A lot of the shops we sell to make cabinet doors, lids and lamp housings, and they still stick cut rubber strip on by hand. I want us to build them a gantry glue dispensing machine: it lays a bead of two-part polyurethane on the part, and the bead foams up into the seal. Figure on 40 a year. We have an ordinary machine builder's shop, with milling, turning, sheet metal, welding, paint and assembly, plus suppliers for castings, mouldings, extrusions, printed parts, electronics and catalogue motion parts.

The nozzle has to travel 2200 x 1200 mm at 500 mm/s, over parts up to 90 mm tall, and the bead must come out even right across. One operator loads from the front, with no fence in the way, while the last batch is being sealed. Each batch weighs up to 50 kg, and changing batches may take 5 s at most. Output is 0.1 to 0.8 g/s, polyol to isocyanate 5:1 by weight, with polyol as thick as 5 Pa s. It should run an 8-hour shift without a refill. The head sees resin at up to 30 bar and gets rinsed with plain water at 60 bar, no solvent. Customers also hang cameras and the like beside the nozzle, so allow 15 kg there.

It goes on a concrete floor in a bay 6 m wide and 5.2 m deep, under a 2.7 m ceiling, and that includes tanks and electrics. Supply is three-phase 400 V, 5.8 kW at most, with shop air at 6 bar. If the power fails, nothing may drop onto the work. Emergency stops to ISO 13850, please, including one wherever somebody can get near moving parts.

# The design

## What the bead asks for

The nozzle needs 2200 x 1200 mm of travel at 500 mm/s. The forces on it are small, so the load cases come from moving mass: braking from full speed, running into an end stop, and the overhang at full reach. Inside the head the hard case is 60 bar of rinse water.

## A beam behind the table

A portal that straddles the table needs rails down both sides and two drives kept in step. I put one fixed beam behind the table instead. A carriage runs along it and an arm reaches forward, so the front and sides stay open.

The arm could be fixed to the carriage, with the head running along it. That moves less mass, but it hangs the full reach over the table all the time. I let the whole arm slide as a ram. It draws back over the beam when the nozzle is at the rear, and its tail passes over the resin tanks, which saves floor depth. The rails under the arm clear the stirrer motors by about 62 mm. The price is about 161 kg to move on Y, payload included (an estimate).

## Two plates that change places

Two tables side by side would need about 4.4 m of X travel, and with the cabinet that overruns the bay. A turntable for two plates sweeps a 3.1 m circle through the operator's place. So two plates of 2180 x 1100 mm run front to back at two levels, 186 mm apart, and pass over each other.

Brackets hang 2.5 mm below the upper frame, which leaves 107.5 mm for work on the lower plate. The level step plus a 90 mm part is 276 mm, so Z gets 300 mm. The tip goes from 7 mm above the lower plate to 121 mm above the upper.

Both plates are clamped to the same toothed belts, one to the upper run and one to the lower, so one motor swaps them.

## Keeping the overhang stiff

At full reach I take the arm's centre of mass as 1 m ahead of the beam's middle: 161 x 9.81 x 1 = 1.6 kN m. On X rails 546 mm apart that is a couple of 2.9 kN, shared by two size 30 blocks on each rail.

The beam is two 250 x 100 x 5 tubes, joined by six ribs, a deck and a floor. The floor closes it into a box, because the load is mostly twist. The carriage is a 20 mm steel plate.

The arm is a welded S235 truss, 1920 x 220 x 180 mm. It must be open below, since the ball nut stands on the carriage and passes inside. Five 10 mm arch ribs keep it square.

## What each axis needs and gets

- **X:** a 40 x 40 ball screw over 2.5 m may turn at about 850 rpm, with a 0.8 margin to whirling, and needs 750. That is close, and a rack has no such limit. The 1 kW servo, 10:1 reducer and 24 mm pinion radius give 3.2 x 10 x 0.94 / 0.024 = 1250 N. About 231 kg at 2 m/s² needs 460 N, plus friction and the rotor's inertia.
- **Y:** a 25 x 25 screw turns at 1200 rpm. Its limit is 15.1 x 21.9 x 10⁷ / 1408² = 1668 rpm, where the 15.1 includes the 0.8 margin. A 20 x 20 screw, root about 17.4, would need 1500 and be allowed only 1325. Thrust is 2.4 x 2π x 0.9 / 0.025 = 540 N. Arm, rotating parts and friction ask about 470 N at 2 m/s².
- **Z:** slide, head and payload are about 30 kg, or 294 N, against 715 N from a 16 x 10 screw. That screw can be driven backwards by the weight, so the servo has a spring brake.
- **Shuttle:** 1.27 x 15 x 0.8 / 0.0318 gives about 475 N rated, and the peak is 1000 N. Two loaded plates, about 220 kg, take 440 N at 2 m/s², plus friction, which the peak covers.

Past each end of X, Y and Z come a limit switch, braking room and then a buffer. Shock absorbers end the shuttle's stroke.

## Metering and mixing

Gear pumps of 0.6 and 0.2 cc a turn ride on the arm, close to the head. At 60 and 33 rpm they give 0.8 g/s at 5:1. The feed hoses are heated and have a 10 mm bore. At 5 Pa s they lose 0.12 bar a metre, so even 15 m would cost only 1.8 of the tanks' 3 bar.

A shift uses 23 kg of resin, of which 19 kg is polyol, about 17.5 litres. Each stainless tank holds 27.

A 17 mm toothed rotor turns at up to 5000 rpm in an 18 mm chamber. Three needle valves admit polyol, isocyanate and water. At 60 bar a 3 mm needle feels at most 42 N, and its spring shuts with 97 N. The chamber is pushed off with 2.3 kN, and its screwed collar holds 4 kN at 25 N m. The nozzle rinses into a cup behind the plates, which it can reach whichever plate is in.

## Making 40 a year

Forty sets don't repay moulds or casting patterns.

- **Beam, legs and arm:** laser-cut plate and sawn tube, welded and stress relieved. Rail seats are welded on with stock and milled afterwards, as welding pulls them out of line.
- **Table:** sawn aluminium profile. Screws go into groove nuts, so it can be squared and levelled at assembly.
- **Bearing housings, clamps and head:** milled or turned, in 6061 where dry and mostly stainless where wet. The bearing seats are bored.
- **Covers and cabinet:** laser-cut and bent sheet.
- **Plate tops:** routed phenolic laminate.
- **Pulley guards:** printed PA12.

Rails, screws, rack, reducers, servos, pumps, belts, cable chains and switchgear are bought.

## Cables, hoses and stops

Cables for X, Y, Z and the head leave the cabinet along a trough behind the beam, where the hoses join them. Three cable chains, one for each axis, carry them on. The Z chain stands upright and sets the machine's height.

Emergency stops sit on the console, the table's front bar, its left side and the tank skid, the last because the arm's tail sweeps over it. A stop brakes the axes, then cuts drive power after 0.2 s. With no fence, the shuttle runs only while its button is held.

## Building and servicing it

The gantry is welded, milled, levelled and anchored first. Both screw sets are built on the bench. The Y set goes into the arm from below, and the arm is screwed to the carriage. Z unit, head, chains and covers follow, then the table, which is built up on its own and moved in from the front.

Coupling screws are reached through holes in the housings. A pin locks the mixer shaft while the rotor is unscrewed. The way covers pull off.

## Check against the brief

- **Travel 2200 x 1200 mm:** met by the axes. Part of Y serves the rinse cup, and the plate itself is 2180 x 1100. Low over the lower plate only about 2150 x 1100 mm is free, between the belt covers and the parked upper plate. The full travel is missed there: is that enough for the buyer, or should the table grow, and the Y travel with it so that the nozzle still reaches the cup, at the cost of floor and a slower change?
- **500 mm/s:** met by calculation, at both ends of Y.
- **Parts 90 mm tall:** met, with 107.5 mm under the upper plate and 121 mm over it. The head's hoses hang close to tall parts on the waiting plate, so their run is to be tested.
- **Even bead:** to be tested. A fully loaded plate sags roughly 1.5 mm at its middle, so the controller corrects the nozzle's height along the plate, from heights measured under the batch's weight.
- **Loading during work, no fence:** missed as long as no light curtain guards the operator. The layout allows it, but the head passes the waiting plate's rear edge at full speed with no guard, so it needs a risk assessment. Light curtains must stop the axes before anyone at the front can reach the head, or at the tanks the arm's tail; those at the open sides must stop the shuttle as well. Their distance has to be worked out from the stopping time, and it must be checked that the front one lets 90 mm parts stand on the waiting plate but no hand through; reaching far over the plate may interrupt a bead.
- **50 kg a batch:** met for drive force. The sag above is its cost.
- **Change within 5 s:** met by calculation; lifting the nozzle clear takes about 1.3 s, the 1150 mm about 2.6 s and lowering it to the next part about 0.6 s, 4.5 s in all.
- **0.1 to 0.8 g/s at 5:1:** the top is met for the pumps' speed; its pressure is open, as the next point says. At 0.1 g/s the pumps turn at only about 8 and 4 rpm, so evenness is to be tested.
- **5 Pa s polyol:** met by calculation for the hose to the pump. What the heating unit takes, and the pressure needed beyond the pump for the thinner hoses and the 1.5 mm nozzle, are to be tested. The nozzle alone, 67 mm long inside, would take about 19 of the head's 30 bar at 0.8 g/s if the mix stayed that thick, so the resin's temperature and the hoses' bores must be worked out first.
- **8-hour shift:** met for resin, 27 litres against 17.5. The rinse vessel also holds 27 litres, but its waste can only 10, so how long the water lasts and how often the can must be emptied are to be tested.
- **30 bar resin, 60 bar water:** met by calculation. The shaft seal's life at 5000 rpm is to be tested.
- **15 kg beside the nozzle:** met for lifting, 294 N of 715; holding hangs on the Z brake, below. Four M8 threads in the slide's face, 150 x 100 mm apart above the head's bracket, take the customer's own bracket. Held 200 mm in front of the slide and low beside the nozzle, 15 kg pull about 0.4 kN on a screw when Y brakes hard, and 12 mm of thread in 6061 holds over 10 kN. Each such bracket must be checked for room beside the waiting upper plate, and between the head's hoses, which loop down on both sides of the nozzle.
- **Bay and ceiling:** met for the machine itself, about 5.45 x 4.65 m and 2.4 m high with Z fully up. That leaves 0.55 m each way, and whether the light curtains fit in it at their distance must still be checked.
- **5.8 kW:** to be tested. The nominal ratings add up to 5.7 kW; motor losses come on top, but not everything runs at once. What can run together must be added up with its losses, and loads locked against each other if that passes 5.8 kW.
- **Shop air at 6 bar:** met for pressure. It lifts a needle with 0.6 x 373 = 224 N against the spring's 97 N, and the resin tanks take 3 bar.
- **No drop on power failure:** not shown yet for the slide. Its weight turns the screw with up to 294 x 0.01 / 2π = 0.47 N m, and the Z brake's torque isn't specified: it must be ordered with a margin over that, and be proved on the first machine. The valves spring shut, but whether resin left in the chamber drips is to be tested.
- **ISO 13850:** met for where the stops sit. The one on the front bar is about 2.4 m from the table's left side, out of reach, so that side has its own, on the middle post and 650 mm up. The stop circuit is to be tested.

The buffers on Y and X are missed if the servo still pushes. An unbraked arm brings 0.5 x 195 x 0.5² = 24.4 J to a 25 J buffer, and the Y servo's peak of 1600 N uses up the other 0.6 J within 0.4 mm. On X the moving mass alone brings 0.5 x 231 x 0.5² = 28.9 J to a 50 J buffer. At the servo's peak of 3300 N the other 21 J are gone after 6.4 mm, and a polyurethane buffer 40 mm long gives further than that. Larger ones must go in on both axes, worked out for the mass and for the push over the whole stroke; if the one on Y is longer, so is the screw, and its whirling limit drops.

The shuttle's shock absorbers fall short in the same case. Two loaded plates bring 0.5 x 220 x 0.5² = 27.5 J, and the drive's peak adds 1000 x 0.012 = 12 J. With the rotating parts that uses up the 40 J of the two that are struck. A larger size must go in, and its brackets be worked out again.

One margin is thin. The lower plate's brackets pass the table posts with 3 mm to spare. Their legs end flush with the ball blocks, as 2 mm more would leave only 1 mm, and the frame must still be set square.

The model that follows doesn't have the light curtains, the larger buffers on X and Y or the larger shock absorbers yet. It can't be released without them, nor before the buyer has said whether the table should grow.

design.py (build123d, millimetres) builds the pieces and their assembly, and ends with product, the parts list, where each made piece names the folder of its shop programs. Its other words: bodies: what moves as one, the first standing still; joins: how the copies of a body hold; joints: a tree, each at 0 in the pose drawn; stops: copies that meet at the end of a range; couples: gears, screws, belts and cables; springs: their two ends; cables: drawn only; order: each copy with the way it comes from, and how far; show: about six seconds of the product at work; stands: false if it is held, hung or bolted down; mounted: what a wall, door or bench holds; slings: cloth or cord fast to two bodies; carries: the load of its use; yearly: how many are made in a year; spec: the ratings, loads, sizes and flows of such a product; drives: what moves each axis; tools: tool points with their payload; unit: two parts of one bought reducer or screw. Part 1 of 7:

FILE: design.py
"""Cantilever foam-gasket dispensing machine, 2200 x 1200, with a two-plate shuttle table."""

import functools
import math

from build123d import *


RIGHT, LEFT, BACK, FRONT, UP, DOWN = (1, 0, 0), (-1, 0, 0), (0, 1, 0), (0, -1, 0), (0, 0, 1), (0, 0, -1)
SIDES = (-1, 1)

# Metric screws: pitch, clearance hole, ISO 4762 head and key, counterbore, ISO 4032 nut
PITCH = {3: 0.5, 4: 0.7, 5: 0.8, 6: 1, 8: 1.25, 10: 1.5, 12: 1.75, 16: 2}
CLEAR = {3: 3.4, 4: 4.5, 5: 5.5, 6: 6.6, 8: 9, 10: 11, 12: 13.5}
HEAD = {3: 5.5, 4: 7, 5: 8.5, 6: 10, 8: 13, 10: 16, 12: 18}
KEY = {3: 2.5, 4: 3, 5: 4, 6: 5, 8: 6, 10: 8, 12: 10}
COUNTERBORE = {4: 8, 5: 10, 6: 11, 8: 15}
NUT = {3: (5.5, 2.4), 4: (7, 3.2), 12: (18, 10.8), 16: (24, 14.8)}

X_RANGE, Y_RANGE, Z_RANGE, VALVE_LIFT = (-1715, 485), (-1090, 110), (-215, 85), 2
# Past each end of a travel a limit switch trips, the drive brakes (15 on X and 20 on Y from 500 mm/s, with 10 ms to react; 4 on Z), and only then comes the buffer
TRIP, OVERRUN, Z_OVERRUN = 2, 35, 12

# Profile rails and their blocks, to the common catalogue sizes
RAILS = {
    15: dict(w=15, h=15, waist=11, pitch=60, m=4, hole=4.5, head=7.5, sink=5.3, top=28, gap=4.3, block=(61, 34), steel=39, holes=(26, 26), deep=5),
    20: dict(w=20, h=17.5, waist=14.6, pitch=60, m=5, hole=6, head=9.5, sink=8.5, top=30, gap=4.6, block=(77, 44), steel=50, holes=(36, 32), deep=7),
    25: dict(w=23, h=22, waist=16.6, pitch=60, m=6, hole=7, head=11, sink=9, top=40, gap=5.5, block=(84, 48), steel=58, holes=(35, 35), deep=8),
    30: dict(w=28, h=26, waist=20.5, pitch=80, m=8, hole=9, head=14, sink=12, top=45, gap=6, block=(97, 60), steel=70, holes=(40, 40), deep=10),
}
X_RAIL_L, Y_RAIL_L, Z_RAIL_L, SHUTTLE_RAIL_L = 3180, 1860, 700, 1672

# Servo flanges: 60 square with spigot 50, bolt circle 70, shaft 14; 80 square with spigot 70, bolt circle 90, shaft 19
SERVO = {60: dict(spigot=50, circle=70, m=5, shaft=14, reach=30, flange=8), 80: dict(spigot=70, circle=90, m=6, shaft=19, reach=35, flange=8)}

# Table frame: aluminium profile with 8 mm grooves for hammer nuts
PROFILE, GROOVE, GROOVE_LIP, GROOVE_ROOM, GROOVE_DEEP, PROFILE_WALL = 50, 8.2, 2.1, 16.5, 9, 2.5
HALF = PROFILE / 2
POST_X, POST_Y, POST_FOOT, TABLE_H = 1200, 975, 120, 800
LOW_Z, MID_Z, TOP_Z = 205, 595, TABLE_H - HALF
INNER_X, TIE_Y = POST_X - PROFILE, -PROFILE
BAR_ARM_L, BAR_T, DAMPER_X, DAMPER_Z, SWITCH_Z, DAMPER_GAP = 275, 25, 535, 705, 677, 35
SHUTTLE_SWITCH_GAP = 3  # a plate stays clear of its switch when the shock absorbers bottom
BRACKET, BRACKET_W, BRACKET_T, CAP_T = 50, 40, 5, 3
CAP_PEG_L, CAP_PEG_LEAD, DIAMOND_LAND, DIAMOND_WAIST = 8, 0.5, 0.2, 0.7  # the end caps' pegs; a diamond peg's land and waist are shares of its diameter
BUTTON_BOX_X, BUTTON_BOX_HOLES, SIDE_STOP_Z, DAMPER_T = 1130, 150, 650, 10
KNEE_T, KNEE_HOLES = 6, [(0, -170), (0, -55), (110, 0), (155, 0), (200, 0)]  # from the middle of the rear cross rail
WASTE_CUP, WASTE_CUP_RIM, WASTE_CUP_Y, WASTE_CUP_HOLES, TABLE_EARTH_X = (160, 200), 175, 1215, (-130, -100), 1100
WASTE_CAN, WASTE_CAN_TOP, WASTE_CAN_HOLES = (200, 270, 200), 145, (-115, 115)  # its top, above the low rail's middle
WASTE_CUP_X = DAMPER_X - HALF - WASTE_CUP[0] / 2 - 2

# Shuttle plates
PLATE_W, PLATE_D, PLATE_BEAM, PANEL_T, PLATE_Y = 2180, 1100, (35, 70), 6, 575
LOWER_Z, UPPER_Z = 642, 828  # undersides of the two frames
PLATE_TOP = PLATE_BEAM[1] + PANEL_T
PLATE_GROOVES = (PLATE_BEAM[1] / 4, PLATE_BEAM[1] * 3 / 4)
PLATE_EDGE_X, PLATE_EDGE_Y = (PLATE_W - PLATE_BEAM[0]) / 2, (PLATE_D - PLATE_BEAM[0]) / 2
PLATE_RIBS = [PLATE_EDGE_X * k / 5 for k in range(-5, 6, 2)]
PANEL_SCREWS = [(x, y) for x in (-1000, -340, 340, 1000) for y in (-PLATE_EDGE_Y,)] + [(-1000, PLATE_EDGE_Y), (-650, PLATE_EDGE_Y)] + [(x, 0) for x in PLATE_RIBS[:-1]]
FENCE_W, FENCE_H, FENCE_END = 20, 12, 25
FENCES = {"Short fence": (100, (-330, PLATE_EDGE_Y), 0), "Long fence": (1100, (470, PLATE_EDGE_Y), 0), "Side fence": (710, (PLATE_EDGE_X, 60), 90)}  # length, middle, turn
BLOCK_Y, ANGLE_T = 220, 6
LOWER_SEAT, UPPER_SEAT = MID_Z + HALF + RAILS[20]["top"], TABLE_H + RAILS[20]["top"]
CARRIER_W, CARRIER_L, CARRIER_SCREWS, LOWER_BRACKET = 140, 1060, (-450, 0, 450), (82, 62, 80)
CARRIER_COVER_W, CARRIER_COVER_H, COVER_T, STANDOFF_L, STANDOFF_AT = 150, 74, 1.5, 65, [(75, y) for y in (-480, 0, 480)]
COVER_LUG, COVER_LUG_X, COVER_SCREW_Z = (20, 20, 24), 135, 20

# Shuttle drive: T10 belts on pulleys of 20 teeth
BELT_PITCH, BELT_W, BELT_BACK, BELT_TOOTH, PULLEY_TEETH, PULLEY_OD, PULLEY_FLANGE = 10, 16, 2, 2.5, 20, 61.8, 68
BELT_LAND = PULLEY_OD / 2 + 0.1
PILLOW_H, PILLOW_HOLES, SHAFT_D, SHAFT_L, KEY_SIZE, KEY_SEAT = 33.3, 95, 20, 2336, (6, 28), 3.5
PACKER_T, RISE, GUARD, GUARD_WALL, GUARD_EAR_T, GUARD_HOLES = 10, 240, (84, 46), 3, 5, (-50, 50)
SHAFT_Z = MID_Z - HALF - PACKER_T - PILLOW_H
WHEEL_Y, WHEEL_Z, WHEEL_X, WHEEL_TRACKS, WHEEL_L = 880, SHAFT_Z + RISE, 1098, (11, 39), 50
DRIVE_BELT_X, BELT_X = (WHEEL_X + track for track in WHEEL_TRACKS)
WHEEL_BRACKET_T, WHEEL_BRACKET_HOLES = 12, 80
GEARBOX_X, GEARBOX_FACE, GEARBOX_HOLES = 950, 58, [(x, z) for x in (-28, 28) for z in (-50, 15)]
GEARBOX_PLATE_T, GEARBOX_PLATE_HOLES = POST_Y - HALF - WHEEL_Y - GEARBOX_FACE, [(x, MID_Z - SHAFT_Z) for x in (-55, 55)]
CLAMP_L, CLAMP_W, CLAMP_T, CLAMP_HOLES = 80, 42, 6, [(x, y) for x in (-15, 15) for y in (-25, 25)]
HANGER_X, HANGER_T, HANGER_HOLES = 1165, 14, (-25, 25)
BELT_COVER_X, BELT_COVER_W, BELT_COVER_Z, BELT_COVER_H, COVER_END_T, COVER_END_HOLES = 1092, 63, 725, 91, 24, (22, 62)

# Beam and legs; the gantry's frame lies on the floor under the beam's middle
GANTRY = Pos(-220, 1840, 0)
BEAM_L, BEAM_D, BEAM_H, BEAM_TOP, TUBE_W, TUBE_WALL = 3400, 650, 250, 1140, 100, 5
LEG, LEG_WALL, LEG_PANEL_T, LEG_LEAN, LEG_TOP_T, FOOT_Z, FOOT_T = 90, 4, 3, 17, 6, 8, 16
LEG_X, LEG_LOW, LEG_HIGH, LEG_BAR_Z = (BEAM_L - LEG) / 2, FOOT_Z + FOOT_T, BEAM_TOP - LEG_TOP_T, (90, 190)
LEG_WINDOW, LEG_HEAD_Z = (-5, 1083, 120, 66), 1030  # cable window: y, z, width, height
FOOT, FOOT_HOLES, FLOOR_PAD_T = (116, 190), [(x, -70) for x in (-28, 28)], 6
ANCHOR_L, ANCHOR_HOLE, FLOOR_LUG, M12_WASHER_T, FOOT_ANCHOR = 42, 14, (60, 50, 6), 2.5, (30, 0, 6)
END_PLATE_T, GUSSET, GUSSET_T, BRACE, END_CAP_T, END_CAP_H = 10, 580, 4, 60, 6, 75
TUBE_L, X_RAIL_Y = BEAM_L - 2 * LEG - 2 * END_PLATE_T, 273
RIB_COUNT, RIB_PITCH, RIB_T, DECK_Z, DECK_T, BEAM_FLOOR_T = 6, 500, 6, 1128, 4, 3
PAD_W, PAD_T, PAD_SHOULDER, PAD_STOCK, STOP_BLOCK, STOP_Y, STOP_Z, BUFFER_L = 40, 11.5, 4, 8.5, (140, 54, 20), 150, 1160, 40
X_SEAT, RAIL_PAD_L = BEAM_TOP + PAD_T, X_RAIL_L / 2 + 10
MODULE, PINION_TEETH, RACK_TEETH, RACK_W, RACK_H, RACK_HOLE_PITCH, RACK_HOLE_Y = 2, 24, 382, 22, 24, 125, 11.5
RACK_L, PINION_R = RACK_TEETH * MODULE * math.pi, MODULE * PINION_TEETH / 2
RACK_HOLES = [((k - 9.5) * RACK_HOLE_PITCH, RACK_HOLE_Y) for k in range(20)]
BELLOWS_Z, BELLOWS_PLEATS, PLEAT_FLANK, BELLOWS_FRAME, BELLOWS_T = (1143, 1215), 48, 30, 19, 1

# Cable chains: 35 x 130 inside
CHAIN_W, CHAIN_H, CHAIN_SIDE, CHAIN_PITCH, CHAIN_TAB, CHAIN_TAB_T, CHAIN_HOLES = 160, 52, 14, 62, 60, 5, (-58, 58)
CHAIN_R, LOOP_R = 100, 145
TROUGH, TROUGH_X, TROUGH_Y, TROUGH_T, TROUGH_BRACKETS = (1480, 180, 70), 120, 430, 2, (-1200, -200, 320, 1320)  # two lengths that meet at TROUGH_X
X_CHAIN_BEND, CHAIN_ARM_X, CHAIN_ARM_HOLES = -400, -290, (170, 215)

# Carriage; its frame lies in its top face, under the middle of the arm
CARRIAGE_X, CARRIAGE_ENDS, CARRIAGE_T, X_BLOCKS_X = 835, (-330, 215), 20, (-215, 165)
CARRIAGE_Z = X_SEAT + RAILS[30]["top"] + CARRIAGE_T
CARRIAGE = GANTRY * Pos(CARRIAGE_X, 0, CARRIAGE_Z)
TROUGH_Z = CARRIAGE_Z - CHAIN_H - 2 * CHAIN_R  # top of the trough's floor
PINION_AT, REDUCER = (-215, -185), dict(flange=110, flange_t=12, spigot=80, circle=130, m=6, play=2, length=150, shaft=20)
RACK_AT = (CARRIAGE_X + PINION_AT[0] - 98 * MODULE * math.pi, PINION_AT[1] + PINION_R)
Y_RAIL_X, Y_BLOCKS_Y, Y_NUT_Y = 87, (-275, 80), -155
STRIKER, STRIKER_HOLES, LUBRICATOR_AT, LUBRICATOR_HOLES = (110, 40, 56), (-35, 35), (-200, 10), (-70, 70)
STOP_FACE = STRIKER[0] / 2 + BUFFER_L + OVERRUN  # from the carriage's middle, at an end of the travel
# On each axis two limit switches, and a home switch inside the travel; each is set by its thread and locked by a nut
X_SWITCHES = [(x, STOP_Y) for x in (TRIP - STOP_FACE, STOP_FACE - TRIP, -STOP_FACE - 28)]
Y_SWITCHES, SWITCH_GAP, DOG_L = [(124, y) for y in (-180, -153, -32)], 2, 60
X_SWITCH_Z = DECK_Z + STOP_BLOCK[1] + SWITCH_GAP - CARRIAGE_Z
OILER_AT, OILER_HOLES, OIL_HOLE, BRUSH_AT = (-295, 20), (-42, 42), (-295, -70, 25), (-140, RACK_AT[1])
HUB_AT, HUB_HOLES, LEAD_HOLE = (-200, 165), (-58, 58), (-135, 100, 25)  # distributor of the switches' leads
CHAIN_POST_AT, CHAIN_POST_L = (-CHAIN_R - CHAIN_H / 2 - HALF, 290), 395

# Arm; its frame lies in the middle of its lower front edge
ARM_Y, ARM_L, ARM_W, ARM_H, ARM_T, ARM_FRONT_T, ARM_PAD = -575, 1920, 220, 180, 6, 12, (34, 14.5)
ARM = CARRIAGE * Pos(0, ARM_Y, RAILS[25]["top"])
ARM_Z = CARRIAGE_Z + RAILS[25]["top"]
TRUSS_PITCH, TRUSS_BASE, TRUSS_Z, TRUSS_R = 252, 186, (21, 150), 7
Y_RAIL_MID, ARM_TIES, DECK_WINDOW, SCREW_PAD, FITTING_T = 970, (80, 140), (76, 775, 40), (80, 68, 10), 3
ARM_RIBS, ARM_RIB_T = [460 + 240 * k for k in range(5)], 10  # each midway between two screws of the rails
ARM_RIB_ARCH, ARM_RIB_KNEE, ARM_RIB_R, ARM_RIB_HOLE = (100, 151), 90, 15, (77, 113, 25)
ARM_DOGS = [Y_SWITCHES[k][1] - ARM_Y - end + s * (TRIP + DOG_L / 2) for k, s, end in ((1, -1, Y_RANGE[1]), (2, 1, Y_RANGE[0]))]
ROOF, ROOF_Y, ROOF_T, ROOF_POST_L = (1460, 220, 58), 930, 2, 318
Y_CHAIN_END, Y_CHAIN_BEND, Y_CHAIN_Z = CHAIN_POST_AT[1] - ARM_Y, 1530, ARM_H + 3 + CHAIN_W / 2
ROOF_POSTS = [(-60, 400), (60, 400), (CHAIN_R - CHAIN_H / 2 - HALF, Y_CHAIN_END), (0, 1400)]
PUMPS_X, PUMP_Y, PUMP_AXIS, PUMP_BRACKET, PUMP_BRACKET_HOLES = (-42, 42), 510, 40, (70, 90, 75, 10), (28, 62)
VALVE_BANK_Y, VALVE_BANK_HOLES = 220, (-85, 85)
BOX, BOX_AT, BOX_WALL, BOX_HOLES, BOX_ANGLE_HOLES = (230, 100, 240), (231, 15, 90), 1.5, [(-50, z) for z in (20, 70)], (130, 152)
BOARD, BOARD_HOLES, TERMINAL_Y = (150, 100, 1.6), [(x, y) for x in (-70, 70) for y in (-45, 45)] + [(0, 35)], 45

# Ball screw sets: the screw runs along z from its shoulder, the seat of its housings lies at y = -seat
# Y takes the catalogue's 25 x 25 nut, two 7004 bearings, a 6004 and a DIN 471 circlip 20 x 1.2, so that its long screw doesn't whirl at full speed
Y_SCREW = dict(d=25, lead=25, journal=20, bearing=(20, 42, 12), abutment=36, end=17, tail=(20, 42, 12), groove=19, clip=1.2, servo=80, plugs=180, seat=48, housing=94, rows=SCREW_PAD[1] - 20,
               room=46, coupling=40, cap=20, block=SCREW_PAD[1], crown=30, nut=(47, 57), flange=(74, 56, 12), circle=60, angle=30, bolt=(6, 25), base=30, bracket=70, back=30, foot=(8, 22),
               ring=(30, 44), buffer=25, overrun=OVERRUN, heads=0, travel=(-Y_RANGE[0], Y_RANGE[1]))
Z_SCREW = dict(d=16, lead=10, journal=12, bearing=(12, 28, 8), abutment=24, end=10, tail=(10, 26, 8), groove=9.6, clip=1, servo=60, plugs=0, seat=33, housing=80, rows=40,
               room=36, coupling=32, cap=17, block=20, crown=25, nut=(28, 57), flange=(48, 40, 10), circle=38, angle=45, bolt=(5, 20), base=24, reach=35, bracket=56, back=27, foot=(6, 21),
               ring=(22, 38), buffer=8, overrun=Z_OVERRUN, heads=5, travel=(Z_RANGE[1], -Z_RANGE[0]))
NUT_BRACKET_L, BEARING_CAP_T, BEARING_SHOULDER, END_WALL, TAIL_Z = 40, 5, 4, 6, 8
for screw in (Y_SCREW, Z_SCREW):  # travel: toward the motor, and away from it; nut_at: the middle of the nut's bracket; length: to the end block
    screw["nut_at"] = BEARING_CAP_T + screw["buffer"] + screw["overrun"] + screw["travel"][0] + screw["nut"][1] - screw["flange"][2] - NUT_BRACKET_L / 2
    screw["length"] = screw["nut_at"] + NUT_BRACKET_L / 2 + screw["flange"][2] + screw["heads"] + screw["travel"][1] + screw["overrun"] + screw["buffer"]
Y_SHOULDER, Y_SCREW_Z = Y_NUT_Y - ARM_Y + Y_SCREW["nut_at"], ARM_H - ARM_T - SCREW_PAD[2] - Y_SCREW["seat"]
Y_SCREW["reach"] = Y_SCREW_Z + RAILS[25]["top"] - FITTING_T

# Z unit; its frame lies on the floor under the arm's front face
Z_UNIT = ARM * Pos(0, 0, -ARM_Z)
Z_W, Z_BASE_Z, Z_BASE_T, RISER, Z_RAIL_X, Z_RAIL_MID = 180, (1160, 1880), 16, (20, 40), 68, 1520
Z_MOUNT = [(x, z) for x in (-42, 42) for z in (1300, 1400)]
RISER_SCREWS, Z_BLOCKS, Z_SHOULDER = (1230, 1470, 1650, 1830), (1440, 1720), 1650
Z_NUT, Z_TRIP = Z_SHOULDER - Z_SCREW["nut_at"], NUT_BRACKET_L / 2 + TRIP
Z_SWITCHES = [(-18, Z_NUT + Z_RANGE[1] - 4), (18, Z_NUT + Z_RANGE[1] + Z_TRIP), (0, Z_NUT + Z_RANGE[0] - Z_TRIP)]
SLIDE_Z, SLIDE_T, PAYLOAD_SCREWS = (1130, 1930), 12, [(x, z) for x in (-75, 75) for z in (1260, 1360)]
SLIDE_BACK = -Z_BASE_T - RISER[1] - RAILS[15]["top"]
SLIDE_FACE = SLIDE_BACK - SLIDE_T
LOOP_BEND, LOOP_ENDS = 2178, (1680, 1880)  # heights of the bend's centre, and of the screws at the fixed and the moving end
LOOP_POSTS, LOOP_POST_L = [(x, SLIDE_FACE - CHAIN_H + 2 * LOOP_R - HALF) for x in CHAIN_HOLES], 270
TRANSDUCERS, TRANSDUCER_HOLES = [(-68, z) for z in (1412, 1492)], (-28, 28)
RETURN_VALVES, SLIDE_OILER_Z, NUT_OIL_Z = [(-x, z) for x, z in TRANSDUCERS], 1620, Z_NUT - (NUT_BRACKET_L + Z_SCREW["flange"][2]) / 2

# Mixing head; its frame lies on the mixer's axis, in the top face of the body
HEAD_Y, HEAD_Z = -160, 1095
HEAD_FRAME = Z_UNIT * Pos(0, HEAD_Y, HEAD_Z)
MIXER_L, MIXER_D, MIXER_FLANGE, MIXER_BEARING, MIXER_SPACER, MIXER_SPIGOT, RETAINER_SEAT = 113, 54, (84, 10), (10, 26, 8), 16, 12, 2
WEEP_Z, WEEP_D, LOCK_PIN_D, KEY_HOLE = 4, 4, 3, 7
SHELF_T, HEAD_BRACKET_W, HEAD_BRACKET_Z, HEAD_BRACKET_T = 16, 100, (37, 143), 16
HEAD_SCREWS, HEAD_DOWELS = [(x, z) for x in (-38, 38) for z in (53, 127)], [(x, 53) for x in (-18, 18)]
BODY, BODY_H, BODY_CIRCLE, BODY_BORE, BODY_RECESS, SEAL = 60, 50, 42, 14.5, 36, (12, 22, 6)
VALVES = {"polyol": (LEFT, -18), "isocyanate": (RIGHT, -26), "water": (BACK, -18)}  # the side and the height at which each enters
AIR_INLET_Z, VALVE_D, VALVE_L, VALVE_NOSE, VALVE_SEAT, CYLINDER_D = -18, 30, 50, 23.8, -19.5, 22
SEAT_T, ELBOW = 2.5, (10.5, 16)
RESIN_PORT, AIR_PORT, GUIDE_Z, PISTON_Z, SPRING_END, NEEDLE_END = 7, 27, (14, 24), (30, 37), 61, 45
SEAL_POCKET, SPANNER_Z, VALVE_CAP_H, VENT_Z, SPRING_D, SPRING_WIRE, CAP_THREAD, COLLAR_THREAD = (7.1, 10.2), 18, 21, 2.5, 15, 2.2, 8.5, 11.5
CHAMBER_D, CHAMBER_BORE, CHAMBER_L, ROTOR_D, ROTOR_RINGS, NOZZLE_TIP = 22, 18, 59, 17, 5, -155
CHAMBER_FLANGE, CHAMBER_STRAIGHT, CHAMBER_GROOVE, COLLAR_PINS = (28, 4), 41, (22.1, 1.15), (4, 3, -16.5)
FLUTE_D, FLUTE_CIRCLE = 9, 21.4

# Cabinet and console
CABINET_AT = Pos(2195, 1820, 0)
CABINET, CABINET_T, PLINTH, DOOR_D, CABINET_LIP, LID_T = (1150, 650, 1900), 2, (50, 100), 20, 40, 3
CABINET_FRONT = -CABINET[1] / 2 + DOOR_D
DOOR, DOOR_X, DOOR_Z, HANDLE_AT, HANDLE_HOLES, HINGES_Z = (1100, 1800), 20, 1000, (170, 43), (-55, 55), (400, 1600)
HINGE, HINGE_OFFSET, DOOR_SWING, BOLT_THROW, CABINET_EARTH, DOOR_EARTH = 16, 8.5, 100, 25, (-400, -150), (-440, 260)
EYES = [(x, y) for x in (-520, 520) for y in (-260, 270)]
PANEL, PANEL_Z, PANEL_GAP, PANEL_HOLES = (1000, 1400, 4), 1100, 20, [(x, z) for x in (-470, 470) for z in (-660, 660)]
CABLE_PORT, FAN_AT, VENT_AT, FAN_HOLES = (230, 1000, 70), (0, 400), (0, 1650), [(a, b) for a in (-70, 70) for b in (-70, 70)]
ISOLATOR, ISOLATOR_AT, ISOLATOR_KNOB, ISOLATOR_HOLES = (70, 90, 80), (0, 1100), 50, [(0, -36), (0, 36)]  # in the right wall
GEAR = {  # switchgear on the mounting panel: width, height, depth, and the places
    "Servo drive": ((55, 160, 170), [(-420 + 110 * k, 100) for k in range(7)]),
    "Controller": ((220, 130, 90), [(-330, 450)]),
    "Power supply": ((65, 125, 115), [(-100, 450)]),
    "Safety relay": ((25, 100, 115), [(30, 450)]),
    "Contactor": ((45, 80, 95), [(150, 450), (230, 450)]),
    "Breaker": ((54, 85, 75), [(-400, -250), (-320, -250), (-240, -250)]),
    "Motor starter": ((45, 125, 100), [(-140, -250)]),
    "Mains filter": ((60, 200, 110), [(350, -250)]),
    "Terminal row": ((400, 50, 45), [(-200, -520)]),
    "Signal terminals": ((300, 50, 45), [(220, -520)]),
}
COLUMN, COLUMN_T, COLUMN_Y, DRYER_Z, REGULATOR_Z, TANK_REGULATOR_Z, SERVICE_HOLES = (120, 150, 1912), 4, -200, 1620, 1300, (1000, 820), (-45, 45)
CONSOLE_AT = Pos(2000, -55, 0) * Rot(Z=-42)
CONSOLE, CONSOLE_R, CONSOLE_T, CONSOLE_TILT, CONSOLE_LOW = (480, 110, 430), 25, 2, 10, (0, -50, 932)
CONSOLE_BASE, CONSOLE_POST, CONSOLE_POST_TOP, TRAY, TRAY_Y, NECK = (500, 400, 12), (240, 100), 880, (480, 260, 25), -65, (260, 60)
SCREEN, SCREEN_Z, BUTTON_Z, BORDER = (350, 240), 245, 85, (390, 350, 12, 215)
BUTTONS = {"Key switch": -130, "Start button": -75, "Stop button": -25, "Rinse button": 30, "Swap button": 85, "Emergency stop": 145}
CONSOLE_BOSSES, GRIP, GRIP_X, LUGS_Z, LUG = [(x, z) for x in (-215, 215) for z in (30, 400)], (20, 340), 275, (110, 330), (55, 32, 36)
CONSOLE_ANCHORS = [(x, y) for x in (-205, 205) for y in (-155, 155)]

# Tanks
SKID_AT, VESSEL_AT = Pos(-15, 2830, 0), Pos(3300, 1490, 0)
SKID, SKID_TUBE, SKID_DECK_T, STAND_WALL = (1400, 760, 163), (60, 80), 3, 3
TANKS_AT, TANK_Z, VESSEL_Z, STAND, TANK_LEG, TANK_LEG_R = [(-530, -160), (-80, -160)], 400, 790, (420, 10), 40, 95
TANK_D, TANK_L, TANK_WALL, TANK_FLOOR, TANK_FLANGE, TANK_CIRCLE, TANK_GASKET = 250, 572, 2, 8, (296, 10), 274, 2
TANK_TOP = TANK_FLOOR + TANK_L + 2 * TANK_FLANGE[1] + TANK_GASKET
TANK_FILLER, RETURN_FITTING_L, SKID_EARTH, LEG_EARTH_Z = (0, 80), 30, (655, -340), 300
TANK_PORTS = {"Tank fitting": (-80, 0), "Tank gauge": (0, -80), "Tank relief valve": (-57, 57), "Return fitting": (57, -57), "Tank probe": (80, 0)}
WASH_PUMP_AT, CHILLER_AT, UNIT_HOLES, STAND_ANCHORS = (420, -190), (380, 150), (-160, 160), 360
STOP_POST_AT, STOP_POST, STOP_POST_L, STOP_STATION_Z = (-305, 370), (50, 5), 800, 705


# ---------------------------------------------------------------- features that the pieces share

def times(way, k):
    return tuple(k * v for v in way)


def at(origin, way=UP, x_way=None):
    """The place whose z axis points along way."""
    return Plane(origin, x_way or (BACK if abs(Vector(way).X) > 0.9 else RIGHT), way).location


def box(x0, x1, y0, y1, z0, z1, mode=Mode.ADD):
    with Locations((min(x0, x1), min(y0, y1), min(z0, z1))):
        Box(abs(x1 - x0), abs(y1 - y0), abs(z1 - z0), align=Align.MIN, mode=mode)


def rods(d, points, way, length, mode=Mode.ADD):
    with Locations(*[at(p, way) for p in points]):
        Cylinder(d / 2, length, align=(Align.CENTER, Align.CENTER, Align.MIN), mode=mode)


def holes(d, points, way, depth):
    rods(d, points, way, depth, Mode.SUBTRACT)


def tapped(m, points, way, depth, pitch=None):
    """Blind threads, with the tap drill three pitches deeper."""
    pitch = pitch or PITCH[m]
    holes(m, points, way, depth)
    holes(round(m - pitch + 0.01, 1), points, way, depth + 3 * pitch)


def counterbored(m, points, way, through, sink):
    holes(CLEAR[m], points, way, through)
    holes(COUNTERBORE[m], points, way, sink)


def countersunk(m, points, way, through):
    """For ISO 10642 heads."""
    holes(CLEAR[m], points, way, through)
    with Locations(*[at(p, way) for p in points]):
        Cone(1.12 * m, m / 2, 0.62 * m, align=(Align.CENTER, Align.CENTER, Align.MIN), mode=Mode.SUBTRACT)


def turned(*outline):
    """A body of revolution about z from (diameter, z) points."""
    with BuildSketch(Plane.XZ) as half:
        Polygon(*[(d / 2, z) for d, z in outline], align=None)
    revolve(half.sketch, Axis.Z)


def hexagon(flats, z0, z1, mode=Mode.ADD):
    with BuildSketch(Plane.XY.offset(z0)) as six:
        RegularPolygon(flats / 2, 6, major_radius=False)
    extrude(six.sketch, amount=z1 - z0, mode=mode)


def prism(outline, plane, start, end, mode=Mode.ADD):
    with BuildSketch(plane.offset(start)) as flat:
        Polygon(*outline, align=None)
    extrude(flat.sketch, amount=end - start, dir=plane.z_dir, mode=mode)


def slab(w, h, r, plane, start, end, centre=(0, 0), mode=Mode.ADD):
    """A rectangle with round corners, drawn along the plane's normal."""
    with BuildSketch(plane.offset(start)) as flat:
        with Locations(centre):
            RectangleRounded(w, h, r)
    extrude(flat.sketch, amount=end - start, mode=mode)


def bent(line, t, plane, start, end):
    """Sheet t thick, bent square at a radius t; its outer face follows the line, which turns left."""
    line = [Vector(p) for p in line]
    lefts = [Vector(0, 0, 1).cross((b - a).normalized()) for a, b in zip(line, line[1:])]
    inner = [p + t * n for p, n in zip(line, [lefts[0], *(a + b for a, b in zip(lefts, lefts[1:])), lefts[-1]])]
    with BuildSketch(plane.offset(start)) as section:
        Polygon(*line, *inner[::-1], align=None)
        for corners, r in ((line[1:-1], 2 * t), (inner[1:-1], t)):
            fillet([v for v in section.vertices() if any((Vector(v) - p).length < 0.01 for p in corners)], r)
    extrude(section.sketch, amount=end - start, dir=plane.z_dir)


def pan(w, d, h, t, ends=SIDES):
    """A sheet on z = 0 with its edges folded up; ends names the x sides that have a flange."""
    x0, x1 = (s * (w / 2 - (2 * t if s in ends else 0)) for s in SIDES)
    bent([(-d / 2, h), (-d / 2, 0), (d / 2, 0), (d / 2, h)], t, Plane.YZ, x0, x1)
    bent([(-w / 2, h)] * (-1 in ends) + [(-w / 2, 0), (w / 2, 0)] + [(w / 2, h)] * (1 in ends), t, Plane.XZ, 2 * t - d / 2, d / 2 - 2 * t)


def box_tube(w, h, wall, start, end, plane=Plane.XY):
    slab(w, h, 1.5 * wall, plane, start, end)
    slab(w - 2 * wall, h - 2 * wall, 0.5 * wall, plane, start, end, mode=Mode.SUBTRACT)


def angle_bar(w, h, length, t=ANGLE_T):
    """An angle along y, its corner on the y axis and its legs along x and z."""
    prism([(0, 0), (w, 0), (w, t), (t, t), (t, h), (0, h)], Plane.XZ, -length / 2, length / 2)


def on_z(points, z):
    return [(x, y, z) for x, y in points]


def on_y(points, y):
    return [(x, y, z) for x, z in points]


def on_x(points, x):
    return [(x, y, z) for y, z in points]


def circle(d, count=4, first=45):
    return [(d / 2 * math.cos(math.radians(first + 360 * k / count)), d / 2 * math.sin(math.radians(first + 360 * k / count))) for k in range(count)]


def around(centres, pattern):
    return [(a + u, b + v) for a, b in centres for u, v in pattern]


def grid(a, b):
    return [(s * a / 2, t * b / 2) for s in SIDES for t in SIDES]


def rail_holes(size, length):
    count = int((length - 14) // RAILS[size]["pitch"]) + 1
    return [(k - (count - 1) / 2) * RAILS[size]["pitch"] for k in range(count)]


def block_holes(size, along_x=False):
    return grid(*RAILS[size]["holes"][:: 1 if along_x else -1])


# ---------------------------------------------------------------- table frame

@functools.cache
def profile_section(w, h, bore):
    """An extrusion w x h: one groove on each narrow face, and on the wide faces one for each square, but only one on the thin bar's."""
    cells = [0] if w == h else [-h / 4, h / 4]
    mouths = [((s * w / 2, y), 90 * s) for s in SIDES for y in cells if w > BAR_T] + [((0, s * h / 2), 90 + 90 * s) for s in SIDES]
    if w == BAR_T:
        mouths += [((s * w / 2, 0), 90 * s) for s in SIDES]
    places = [Location(p, turn) for p, turn in mouths]
    half = [(GROOVE / 2, -1), (GROOVE / 2, GROOVE_LIP), (GROOVE_ROOM / 2, GROOVE_LIP), (GROOVE_ROOM / 2, 4.6), (3.9, GROOVE_DEEP)]
    with BuildSketch() as section:
        RectangleRounded(w, h, 2)
        with Locations(*places):
            Polygon(*half, *[(-x, y) for x, y in half[::-1]], align=None, mode=Mode.SUBTRACT)
        if w == h:  # four hollows round a hub and its spokes
            edge = w / 2 - PROFILE_WALL
            side = [(edge, 10.5), (19.5, 10.5), (13.5, 4.8), (13.5, 1.3), (8.5, 1.3), (7.6, 4.2)]
            with PolarLocations(0, 4):
                Polygon(*side[::-1], (edge, edge), *[(y, x) for x, y in side], align=None, mode=Mode.SUBTRACT)
        elif w > BAR_T:
            Polygon(*[(s * x, s * y) for s in (1, -1) for x, y in ((w / 2 - PROFILE_WALL, -6.5), (w / 2 - PROFILE_WALL, 6.5), (10, 6.5), (5.5, 11), (-5.5, 11), (-10, 6.5))], align=None, mode=Mode.SUBTRACT)
        with Locations(*[(0, y) for y in cells]):
            Circle(bore / 2, mode=Mode.SUBTRACT)
    return section.sketch


SQUARE_SECTION, PLATE_SECTION, BAR_SECTION = (PROFILE, PROFILE, 10.3), (*PLATE_BEAM, 6.8), (BAR_T, PROFILE, 3.3)
PROFILES = {  # section, length, ends that are tapped M12
    "Corner post": (SQUARE_SECTION, TABLE_H - POST_FOOT, 1),
    "Side rail": (SQUARE_SECTION, 2 * POST_Y - PROFILE, 0),
    "Cross rail": (SQUARE_SECTION, 2 * POST_X - PROFILE, 0),
    "Side post": (SQUARE_SECTION, TOP_Z - LOW_Z - PROFILE, 0),
    "Short post": (SQUARE_SECTION, MID_Z - LOW_Z - PROFILE, 0),
    "Front tie": (SQUARE_SECTION, POST_Y + TIE_Y - PROFILE, 0),
    "Rear tie": (SQUARE_SECTION, POST_Y - TIE_Y - PROFILE, 0),
    "Bar arm": (SQUARE_SECTION, BAR_ARM_L, 0),
    "Front bar": (BAR_SECTION, 2 * (POST_X + HALF - CAP_T), 0),
    "Plate beam": (PLATE_SECTION, PLATE_W - 2 * CAP_T, 0),
    "Plate rib": (PLATE_SECTION, PLATE_D - 2 * PLATE_BEAM[0], 0),
    "Chain post": (SQUARE_SECTION, CHAIN_POST_L, 1),
    "Roof post": (SQUARE_SECTION, ROOF_POST_L, 2),
    "Loop post": (SQUARE_SECTION, LOOP_POST_L, 1),
}
CORE_THREAD = 40


def profile(name):
    section, length, ends = PROFILES[name]
    with BuildPart() as bar:
        extrude(profile_section(*section), amount=length)
        for start, way in (((0, 0, 0), UP), ((0, 0, length), DOWN))[:ends]:
            holes(12, [start], way, CORE_THREAD)
    return bar.part


def make_corner_post():
    return profile("Corner post")


def make_side_rail():
    return profile("Side rail")


def make_cross_rail():
    return profile("Cross rail")


def make_side_post():
    return profile("Side post")


def make_short_post():
    return profile("Short post")


def make_front_tie():
    return profile("Front tie")


def make_rear_tie():
    return profile("Rear tie")


def make_bar_arm():
    return profile("Bar arm")


def make_front_bar():
    return profile("Front bar")


def make_plate_beam():
    return profile("Plate beam")


def make_plate_rib():
    return profile("Plate rib")


def make_chain_post():
    return profile("Chain post")


def make_roof_post():
    return profile("Roof post")


def make_loop_post():
    return profile("Loop post")


# ---------------------------------------------------------------- shuttle plates and their drive

def fence_holes(name):
    length = FENCES[name][0]
    count = 2 + length // 600
    return [(length - 2 * FENCE_END) * (k / (count - 1) - 0.5) for k in range(count)]


def fence_screws(name):
    _, (x, y), turn = FENCES[name]
    return [(x, y + u) if turn else (x + u, y) for u in fence_holes(name)]


def make_plate_panel():
    with BuildPart() as panel:
        slab(PLATE_W, PLATE_D - 2, 2, Plane.XY, 0, PANEL_T)
        countersunk(6, on_z(PANEL_SCREWS, PANEL_T), DOWN, PANEL_T)
        holes(CLEAR[6], on_z([p for name in FENCES for p in fence_screws(name)], 0), UP, PANEL_T)
    return panel.part


def fence(name):
    with BuildPart() as bar:
        Box(FENCES[name][0], FENCE_W, FENCE_H, align=(Align.CENTER, Align.CENTER, Align.MIN))
        counterbored(6, [(x, 0, FENCE_H) for x in fence_holes(name)], DOWN, FENCE_H, 6)
    return bar.part


def make_short_fence():
    return fence("Short fence")


def make_long_fence():
    return fence("Long fence")


def make_side_fence():
    return fence("Side fence")


CARRIER_BLOCKS = around([(POST_X - PLATE_W / 2, s * BLOCK_Y) for s in SIDES], block_holes(20))
CARRIER_GROOVES = [(y, UPPER_Z + z - UPPER_SEAT) for y in CARRIER_SCREWS for z in PLATE_GROOVES]
CARRIER_HANGER = [(HANGER_X - PLATE_W / 2, y) for y in HANGER_HOLES]
LOWER_BLOCK = around([(INNER_X - PLATE_W / 2, 0)], block_holes(20))
COVER_LUGS, COVER_SIDE, COVER_TOP = [(COVER_LUG_X, s * BLOCK_Y) for s in SIDES], CARRIER_COVER_W + 1, ANGLE_T + STANDOFF_L + COVER_T
LOWER_GROOVE = [(y, LOWER_Z + PLATE_GROOVES[1] - LOWER_SEAT) for y in HANGER_HOLES]


def make_carrier_angle():
    """Joins the upper plate's side to its two blocks."""
    with BuildPart() as angle:
        angle_bar(CARRIER_W, UPPER_Z + PLATE_BEAM[1] - UPPER_SEAT, CARRIER_L)
        holes(CLEAR[5], on_z(CARRIER_BLOCKS, ANGLE_T), DOWN, ANGLE_T)
        holes(CLEAR[6], on_z(CARRIER_HANGER, ANGLE_T), DOWN, ANGLE_T)
        holes(5, on_z(STANDOFF_AT + COVER_LUGS, ANGLE_T), DOWN, ANGLE_T)
        holes(CLEAR[6], on_x(CARRIER_GROOVES, 0), RIGHT, ANGLE_T)
    return angle.part


def make_carrier_cover():
    """Lies upside down here."""
    with BuildPart() as cover:
        pan(CARRIER_COVER_W, PLATE_D, CARRIER_COVER_H, COVER_T, ends=(1,))
        holes(CLEAR[5], [(x - CARRIER_COVER_W / 2 - 1, y, 0) for x, y in STANDOFF_AT], UP, COVER_T)
        holes(CLEAR[4], [(CARRIER_COVER_W / 2, y, COVER_TOP - COVER_SCREW_Z) for _, y in COVER_LUGS], LEFT, COVER_T)
    return cover.part


def make_cover_lug():
    """Takes a screw in the carrier cover's side; the origin lies under its own screw."""
    (length, w, h), face = COVER_LUG, COVER_SIDE - COVER_T - COVER_LUG_X
    with BuildPart() as lug:
        box(face - length, face, -w / 2, w / 2, 0, h)
        holes(CLEAR[5], [(0, 0, 0)], UP, h)
        tapped(4, [(face, 0, COVER_SCREW_Z - ANGLE_T)], LEFT, 8)
    return lug.part


def make_lower_bracket():
    with BuildPart() as angle:
        angle_bar(*LOWER_BRACKET)
        holes(CLEAR[5], on_z(LOWER_BLOCK, ANGLE_T), DOWN, ANGLE_T)
        holes(CLEAR[6], on_x(LOWER_GROOVE, 0), RIGHT, ANGLE_T)
    return angle.part


BELT_OUT = BELT_LAND + BELT_BACK
LOWER_CLAMP_Z = LOWER_Z + PLATE_GROOVES[1] - (WHEEL_Z - BELT_OUT)  # its screws, below the belt's back
LOWER_CLAMP_GRIP = 12


def make_lower_clamp():
    """Carries the belt's lower run; the origin lies in the middle of the belt's back."""
    inner, half = PLATE_W / 2 - BELT_X, CLAMP_W / 2
    with BuildPart() as clamp:
        prism([(inner, LOWER_CLAMP_Z - 10), (half, LOWER_CLAMP_Z - 10), (half, 0), (-half, 0), (-half, -18), (inner, -18)], Plane.XZ, -CLAMP_L / 2, CLAMP_L / 2)
        counterbored(6, [(half, y, LOWER_CLAMP_Z) for y in HANGER_HOLES], LEFT, half - inner, half - inner - LOWER_CLAMP_GRIP)
        tapped(5, on_z(CLAMP_HOLES, 0), DOWN, 12)
    return clamp.part


def make_upper_clamp():
    """Hangs from the carrier angle and reaches in under the red cover; the origin lies in the middle of the belt's back."""
    x, top, foot = HANGER_X - BELT_X, UPPER_SEAT - WHEEL_Z - BELT_OUT, 10
    with BuildPart() as clamp:
        prism([(-CLAMP_W / 2, 0), (x + HANGER_T / 2, 0), (x + HANGER_T / 2, top), (x - HANGER_T / 2, top), (x - HANGER_T / 2, foot), (-CLAMP_W / 2, foot)], Plane.XZ, -CLAMP_L / 2, CLAMP_L / 2)
        tapped(6, [(x, y, top) for y in HANGER_HOLES], DOWN, 14)
        holes(5, on_z(CLAMP_HOLES, 0), UP, foot)
    return clamp.part


WHEEL_BRACKET_SCREWS = [(s * WHEEL_BRACKET_HOLES / 2, TOP_Z - WHEEL_Z) for s in SIDES]


def make_wheel_bracket():
    """Slides in the top rail's groove; the rear ones tighten the shuttle belts."""
    with BuildPart() as plate:
        slab(WHEEL_BRACKET_HOLES + 30, 50, 5, Plane.XY, 0, WHEEL_BRACKET_T, centre=(0, TOP_Z - WHEEL_Z))
        holes(10, [(0, 0, 0)], UP, WHEEL_BRACKET_T)
        holes(CLEAR[6], on_z(WHEEL_BRACKET_SCREWS, 0), UP, WHEEL_BRACKET_T)
    return plate.part


PULLEY_KEY_X = DRIVE_BELT_X - 8  # it reaches under the set screw in the pulley's hub
KEYS_X = (-PULLEY_KEY_X, GEARBOX_X, PULLEY_KEY_X)


def make_cross_shaft():
    w, length = KEY_SIZE  # DIN 6885 keys
    with BuildPart() as shaft:
        rods(SHAFT_D, [(-SHAFT_L / 2, 0, 0)], RIGHT, SHAFT_L)
        with BuildSketch(Plane.XY.offset(SHAFT_D / 2)):
            with Locations(*[(x, 0) for x in KEYS_X]):
                SlotOverall(length, w)
        extrude(amount=-KEY_SEAT, mode=Mode.SUBTRACT)
    return shaft.part


def make_gearbox_plate():
    """Its wide holes let the gearbox follow the shaft as the drive belts are tightened."""
    with BuildPart() as plate:
        prism([(-45, -65), (45, -65), (70, 45), (70, 90), (-70, 90), (-70, 45)], Plane.XY, 0, GEARBOX_PLATE_T)
        fillet(plate.edges().filter_by(Axis.Z), 6)
        holes(CLEAR[6], on_z(GEARBOX_PLATE_HOLES, 0), UP, GEARBOX_PLATE_T)
        holes(CLEAR[8], on_z(GEARBOX_HOLES, 0), UP, GEARBOX_PLATE_T)
    return plate.part


def make_pillow_packer():
    """Goes in last, and tightens the drive belt, with foil shims to suit; without it the belt has 20 of slack."""
    with BuildPart() as packer:
        slab(127, 38, 3, Plane.XY, 0, PACKER_T)
        holes(13, [(s * PILLOW_HOLES / 2, 0, 0) for s in SIDES], UP, PACKER_T)
    return packer.part


GUARD_SCREWS = [(x, MID_Z - SHAFT_Z) for x in GUARD_HOLES]


def make_pulley_guard():
    """Shuts a drive pulley and its belt's nips in against the side rail; the origin lies on the shaft, in the rail's face."""
    (w, depth), top, wall = GUARD, MID_Z + HALF - SHAFT_Z, GUARD_WALL
    with BuildPart() as guard:
        slab(2 * GUARD_HOLES[1] + 20, PROFILE, 4, Plane.XY, 0, GUARD_EAR_T, centre=(0, top - HALF))
        for inset, mode in ((0, Mode.ADD), (wall, Mode.SUBTRACT)):
            with BuildSketch():
                Circle(w / 2 - inset)
                Rectangle(w - 2 * inset, top, align=(Align.CENTER, Align.MIN))
            extrude(amount=depth - inset, mode=mode)
        holes(SHAFT_D + 7, [(0, 0, depth)], DOWN, wall)
        holes(CLEAR[6], on_z(GUARD_SCREWS, 0), UP, GUARD_EAR_T)
    return guard.part


def make_knee_plate():
    """Props a rear damper's arm on a post: of the damper's 1350 N and 150 Nm, 870 N go to the post, and 1650 N bear across the arm's groove."""
    with BuildPart() as knee:
        prism([(-20, -195), (25, -195), (225, -25), (225, 20), (85, 20), (85, -30), (-20, -30)], Plane.XY, -KNEE_T / 2, KNEE_T / 2)
        fillet(knee.edges().filter_by(Axis.Z), 5)
        holes(CLEAR[6], on_z(KNEE_HOLES, -KNEE_T / 2), UP, KNEE_T)
    return knee.part


DAMPER_BRACKET_HOLES, DAMPER_RIB = (28, 48), (55, 5)


def make_damper_bracket():
    """Takes 1350 N when both loaded plates run into the dampers at full speed: 35 MPa above its ribs."""
    with BuildPart() as angle:
        angle_bar(80, 100, PROFILE, DAMPER_T)
        holes(CLEAR[6], [(x, 0, DAMPER_T) for x in DAMPER_BRACKET_HOLES], DOWN, DAMPER_T)
        holes(14, [(0, 0, DAMPER_Z - MID_Z - HALF)], RIGHT, DAMPER_T)
        holes(12, [(0, 0, SWITCH_Z - MID_Z - HALF)], RIGHT, DAMPER_T)
    return angle.part


def make_damper_rib():
    """TIG welded into the bracket, with 5356 wire."""
    leg, t = DAMPER_RIB
    with BuildPart() as rib:
        prism([(0, 0), (leg, 0), (leg, 4), (4, leg), (0, leg)], Plane.XY, -t / 2, t / 2)
    return rib.part


RAIL_STOP_H, RAIL_STOP_GRIP = 26, 18


def make_rail_stop():
    """Stands 8.5 above the rail, and is met 3.5 past the travel, after the dampers."""
    with BuildPart() as stop:
        turned((CLEAR[6], 0), (17, 0), (18, 0.5), (18, RAIL_STOP_H - 0.5), (17, RAIL_STOP_H),
               (COUNTERBORE[6], RAIL_STOP_H), (COUNTERBORE[6], RAIL_STOP_GRIP), (CLEAR[6], RAIL_STOP_GRIP))
    return stop.part


def make_belt_cover():
    length = 2 * POST_Y + COVER_END_T
    with BuildPart() as cover:
        bent([(BELT_COVER_W, BELT_COVER_H), (0, BELT_COVER_H), (0, 0)], COVER_T, Plane.XZ, -length / 2, length / 2)
        holes(CLEAR[6], [(0, s * POST_Y, z) for s in SIDES for z in COVER_END_HOLES], RIGHT, COVER_T)
    return cover.part


COVER_END_L = POST_X - HALF - BELT_COVER_X - COVER_T

def make_cover_end():
    """Closes the belt cover and holds it off the corner post."""
    high, step = BELT_COVER_H - COVER_T - 2, TABLE_H - BELT_COVER_Z
    with BuildPart() as end:
        prism([(0, 0), (COVER_END_L, 0), (COVER_END_L, step), (BELT_COVER_W - COVER_T, high), (0, high)], Plane.XZ, -COVER_END_T / 2, COVER_END_T / 2)
        holes(CLEAR[8], [(0, 0, z) for z in COVER_END_HOLES], RIGHT, COVER_END_L)
    return end.part


# ---------------------------------------------------------------- beam and legs, one weldment

def rear_post_y(z, side=0):
    """The middle (0), front (-1) or back (1) of the leaning post at a height."""
    lean = math.radians(LEG_LEAN)
    return BEAM_D / 2 + (side - 1) * LEG / 2 / math.cos(lean) + (LEG_HIGH - z) * math.tan(lean)


def between_posts(z0, z1):
    return [(LEG - BEAM_D / 2, z0), (rear_post_y(z0, -1), z0), (rear_post_y(z1, -1), z1), (LEG - BEAM_D / 2, z1)]


def leg_window(t):
    y, z, w, h = LEG_WINDOW
    slab(w, h, 16, Plane.XY, 0, t, centre=(y, z), mode=Mode.SUBTRACT)


def make_beam_tube():
    with BuildPart() as tube:
        box_tube(TUBE_W, BEAM_H, TUBE_WALL, 0, TUBE_L)
        holes(RAILS[30]["m"], [(0, BEAM_H / 2, TUBE_L / 2 + x) for x in rail_holes(30, X_RAIL_L)], FRONT, TUBE_WALL)  # the pad's threads run on through the wall
    return tube.part


def make_beam_end_plate():
    with BuildPart() as plate:
        box(-X_RAIL_Y - TUBE_W / 2, X_RAIL_Y + TUBE_W / 2, BEAM_TOP - BEAM_H, BEAM_TOP, 0, END_PLATE_T)
        leg_window(END_PLATE_T)
        holes(20, [(s * X_RAIL_Y, BEAM_TOP - BEAM_H + 40, 0) for s in SIDES], UP, END_PLATE_T)  # vents of the tubes
    return plate.part


RIB_H = 220


def make_beam_rib():
    with BuildPart() as rib:
        box(TUBE_W / 2 - X_RAIL_Y, X_RAIL_Y - TUBE_W / 2, -RIB_H, 0, 0, RIB_T)
        slab(280, 110, 50, Plane.XY, 0, RIB_T, centre=(0, -RIB_H / 2), mode=Mode.SUBTRACT)
    return rib.part


def make_beam_deck():
    with BuildPart() as deck:
        box(-TUBE_L / 2, TUBE_L / 2, TUBE_W / 2 - X_RAIL_Y, X_RAIL_Y - TUBE_W / 2, 0, DECK_T)
    return deck.part


def make_beam_floor():
    """Closes the beam into a box, so that the arm can't twist it."""
    with BuildPart() as floor:
        box(-TUBE_L / 2, TUBE_L / 2, TUBE_W / 2 - X_RAIL_Y, X_RAIL_Y - TUBE_W / 2, 0, BEAM_FLOOR_T)
    return floor.part


def make_front_post():
    with BuildPart() as post:
        box_tube(LEG, LEG, LEG_WALL, 0, LEG_HIGH - LEG_LOW)
    return post.part


REAR_POST_L = (LEG_HIGH - LEG_LOW) / math.cos(math.radians(LEG_LEAN))


def mitre(z, degrees, keep):
    """Saws a tube along z off at a slant about x."""
    split(bisect_by=Plane((0, 0, z), RIGHT, (0, -math.sin(math.radians(degrees)), math.cos(math.radians(degrees)))), keep=keep)


def make_rear_post():
    with BuildPart() as post:
        box_tube(LEG, LEG, LEG_WALL, -LEG, REAR_POST_L + LEG)
        mitre(0, -LEG_LEAN, Keep.TOP)
        mitre(REAR_POST_L, -LEG_LEAN, Keep.BOTTOM)
    return post.part


LEG_BAR_W, LEG_BAR_L = 80, rear_post_y(sum(LEG_BAR_Z) / 2, -1) + BEAM_D / 2 - LEG


def make_leg_bar():
    with BuildPart() as bar:
        box_tube(LEG_BAR_W, LEG_BAR_Z[1] - LEG_BAR_Z[0], LEG_WALL, 0, LEG_BAR_L + LEG)
        mitre(LEG_BAR_L, LEG_LEAN, Keep.BOTTOM)
    return bar.part


def make_leg_panel():
    with BuildPart() as panel:
        prism(between_posts(LEG_BAR_Z[1], LEG_HIGH), Plane.XY, 0, LEG_PANEL_T)
        leg_window(LEG_PANEL_T)
    return panel.part


def make_leg_head_plate():
    with BuildPart() as plate:
        prism(between_posts(LEG_HEAD_Z, LEG_HIGH), Plane.XY, 0, LEG_TOP_T)
        leg_window(LEG_TOP_T)
    return plate.part


def make_leg_top_plate():
    with BuildPart() as plate:
        slab(LEG, BEAM_D, 2, Plane.XY, 0, LEG_TOP_T)
    return plate.part


def make_end_cap():
    with BuildPart() as cap:
        box(-BEAM_D / 2, BEAM_D / 2, 0, END_CAP_H, 0, END_CAP_T)
        fillet(cap.edges().filter_by(Axis.Z).group_by(Axis.Y)[-1], 4)
    return cap.part


def make_gusset():
    with BuildPart() as gusset:
        prism([(0, 0), (0, -GUSSET), (GUSSET, 0)], Plane.XY, -GUSSET_T / 2, GUSSET_T / 2)
    return gusset.part


BRACE_L = GUSSET * math.sqrt(2) - BRACE


def make_brace():
    """Lies behind the gusset's long edge."""
    with BuildPart() as brace:
        box_tube(BRACE, BRACE, LEG_WALL, -BRACE, BRACE_L + BRACE)
        mitre(0, 45, Keep.TOP)
        mitre(BRACE_L, -45, Keep.BOTTOM)
    return brace.part


def make_foot_plate():
    with BuildPart() as foot:
        slab(*FOOT, 8, Plane.XY, 0, FOOT_T)
        holes(16, on_z(FOOT_HOLES, 0), UP, FOOT_T)
    return foot.part
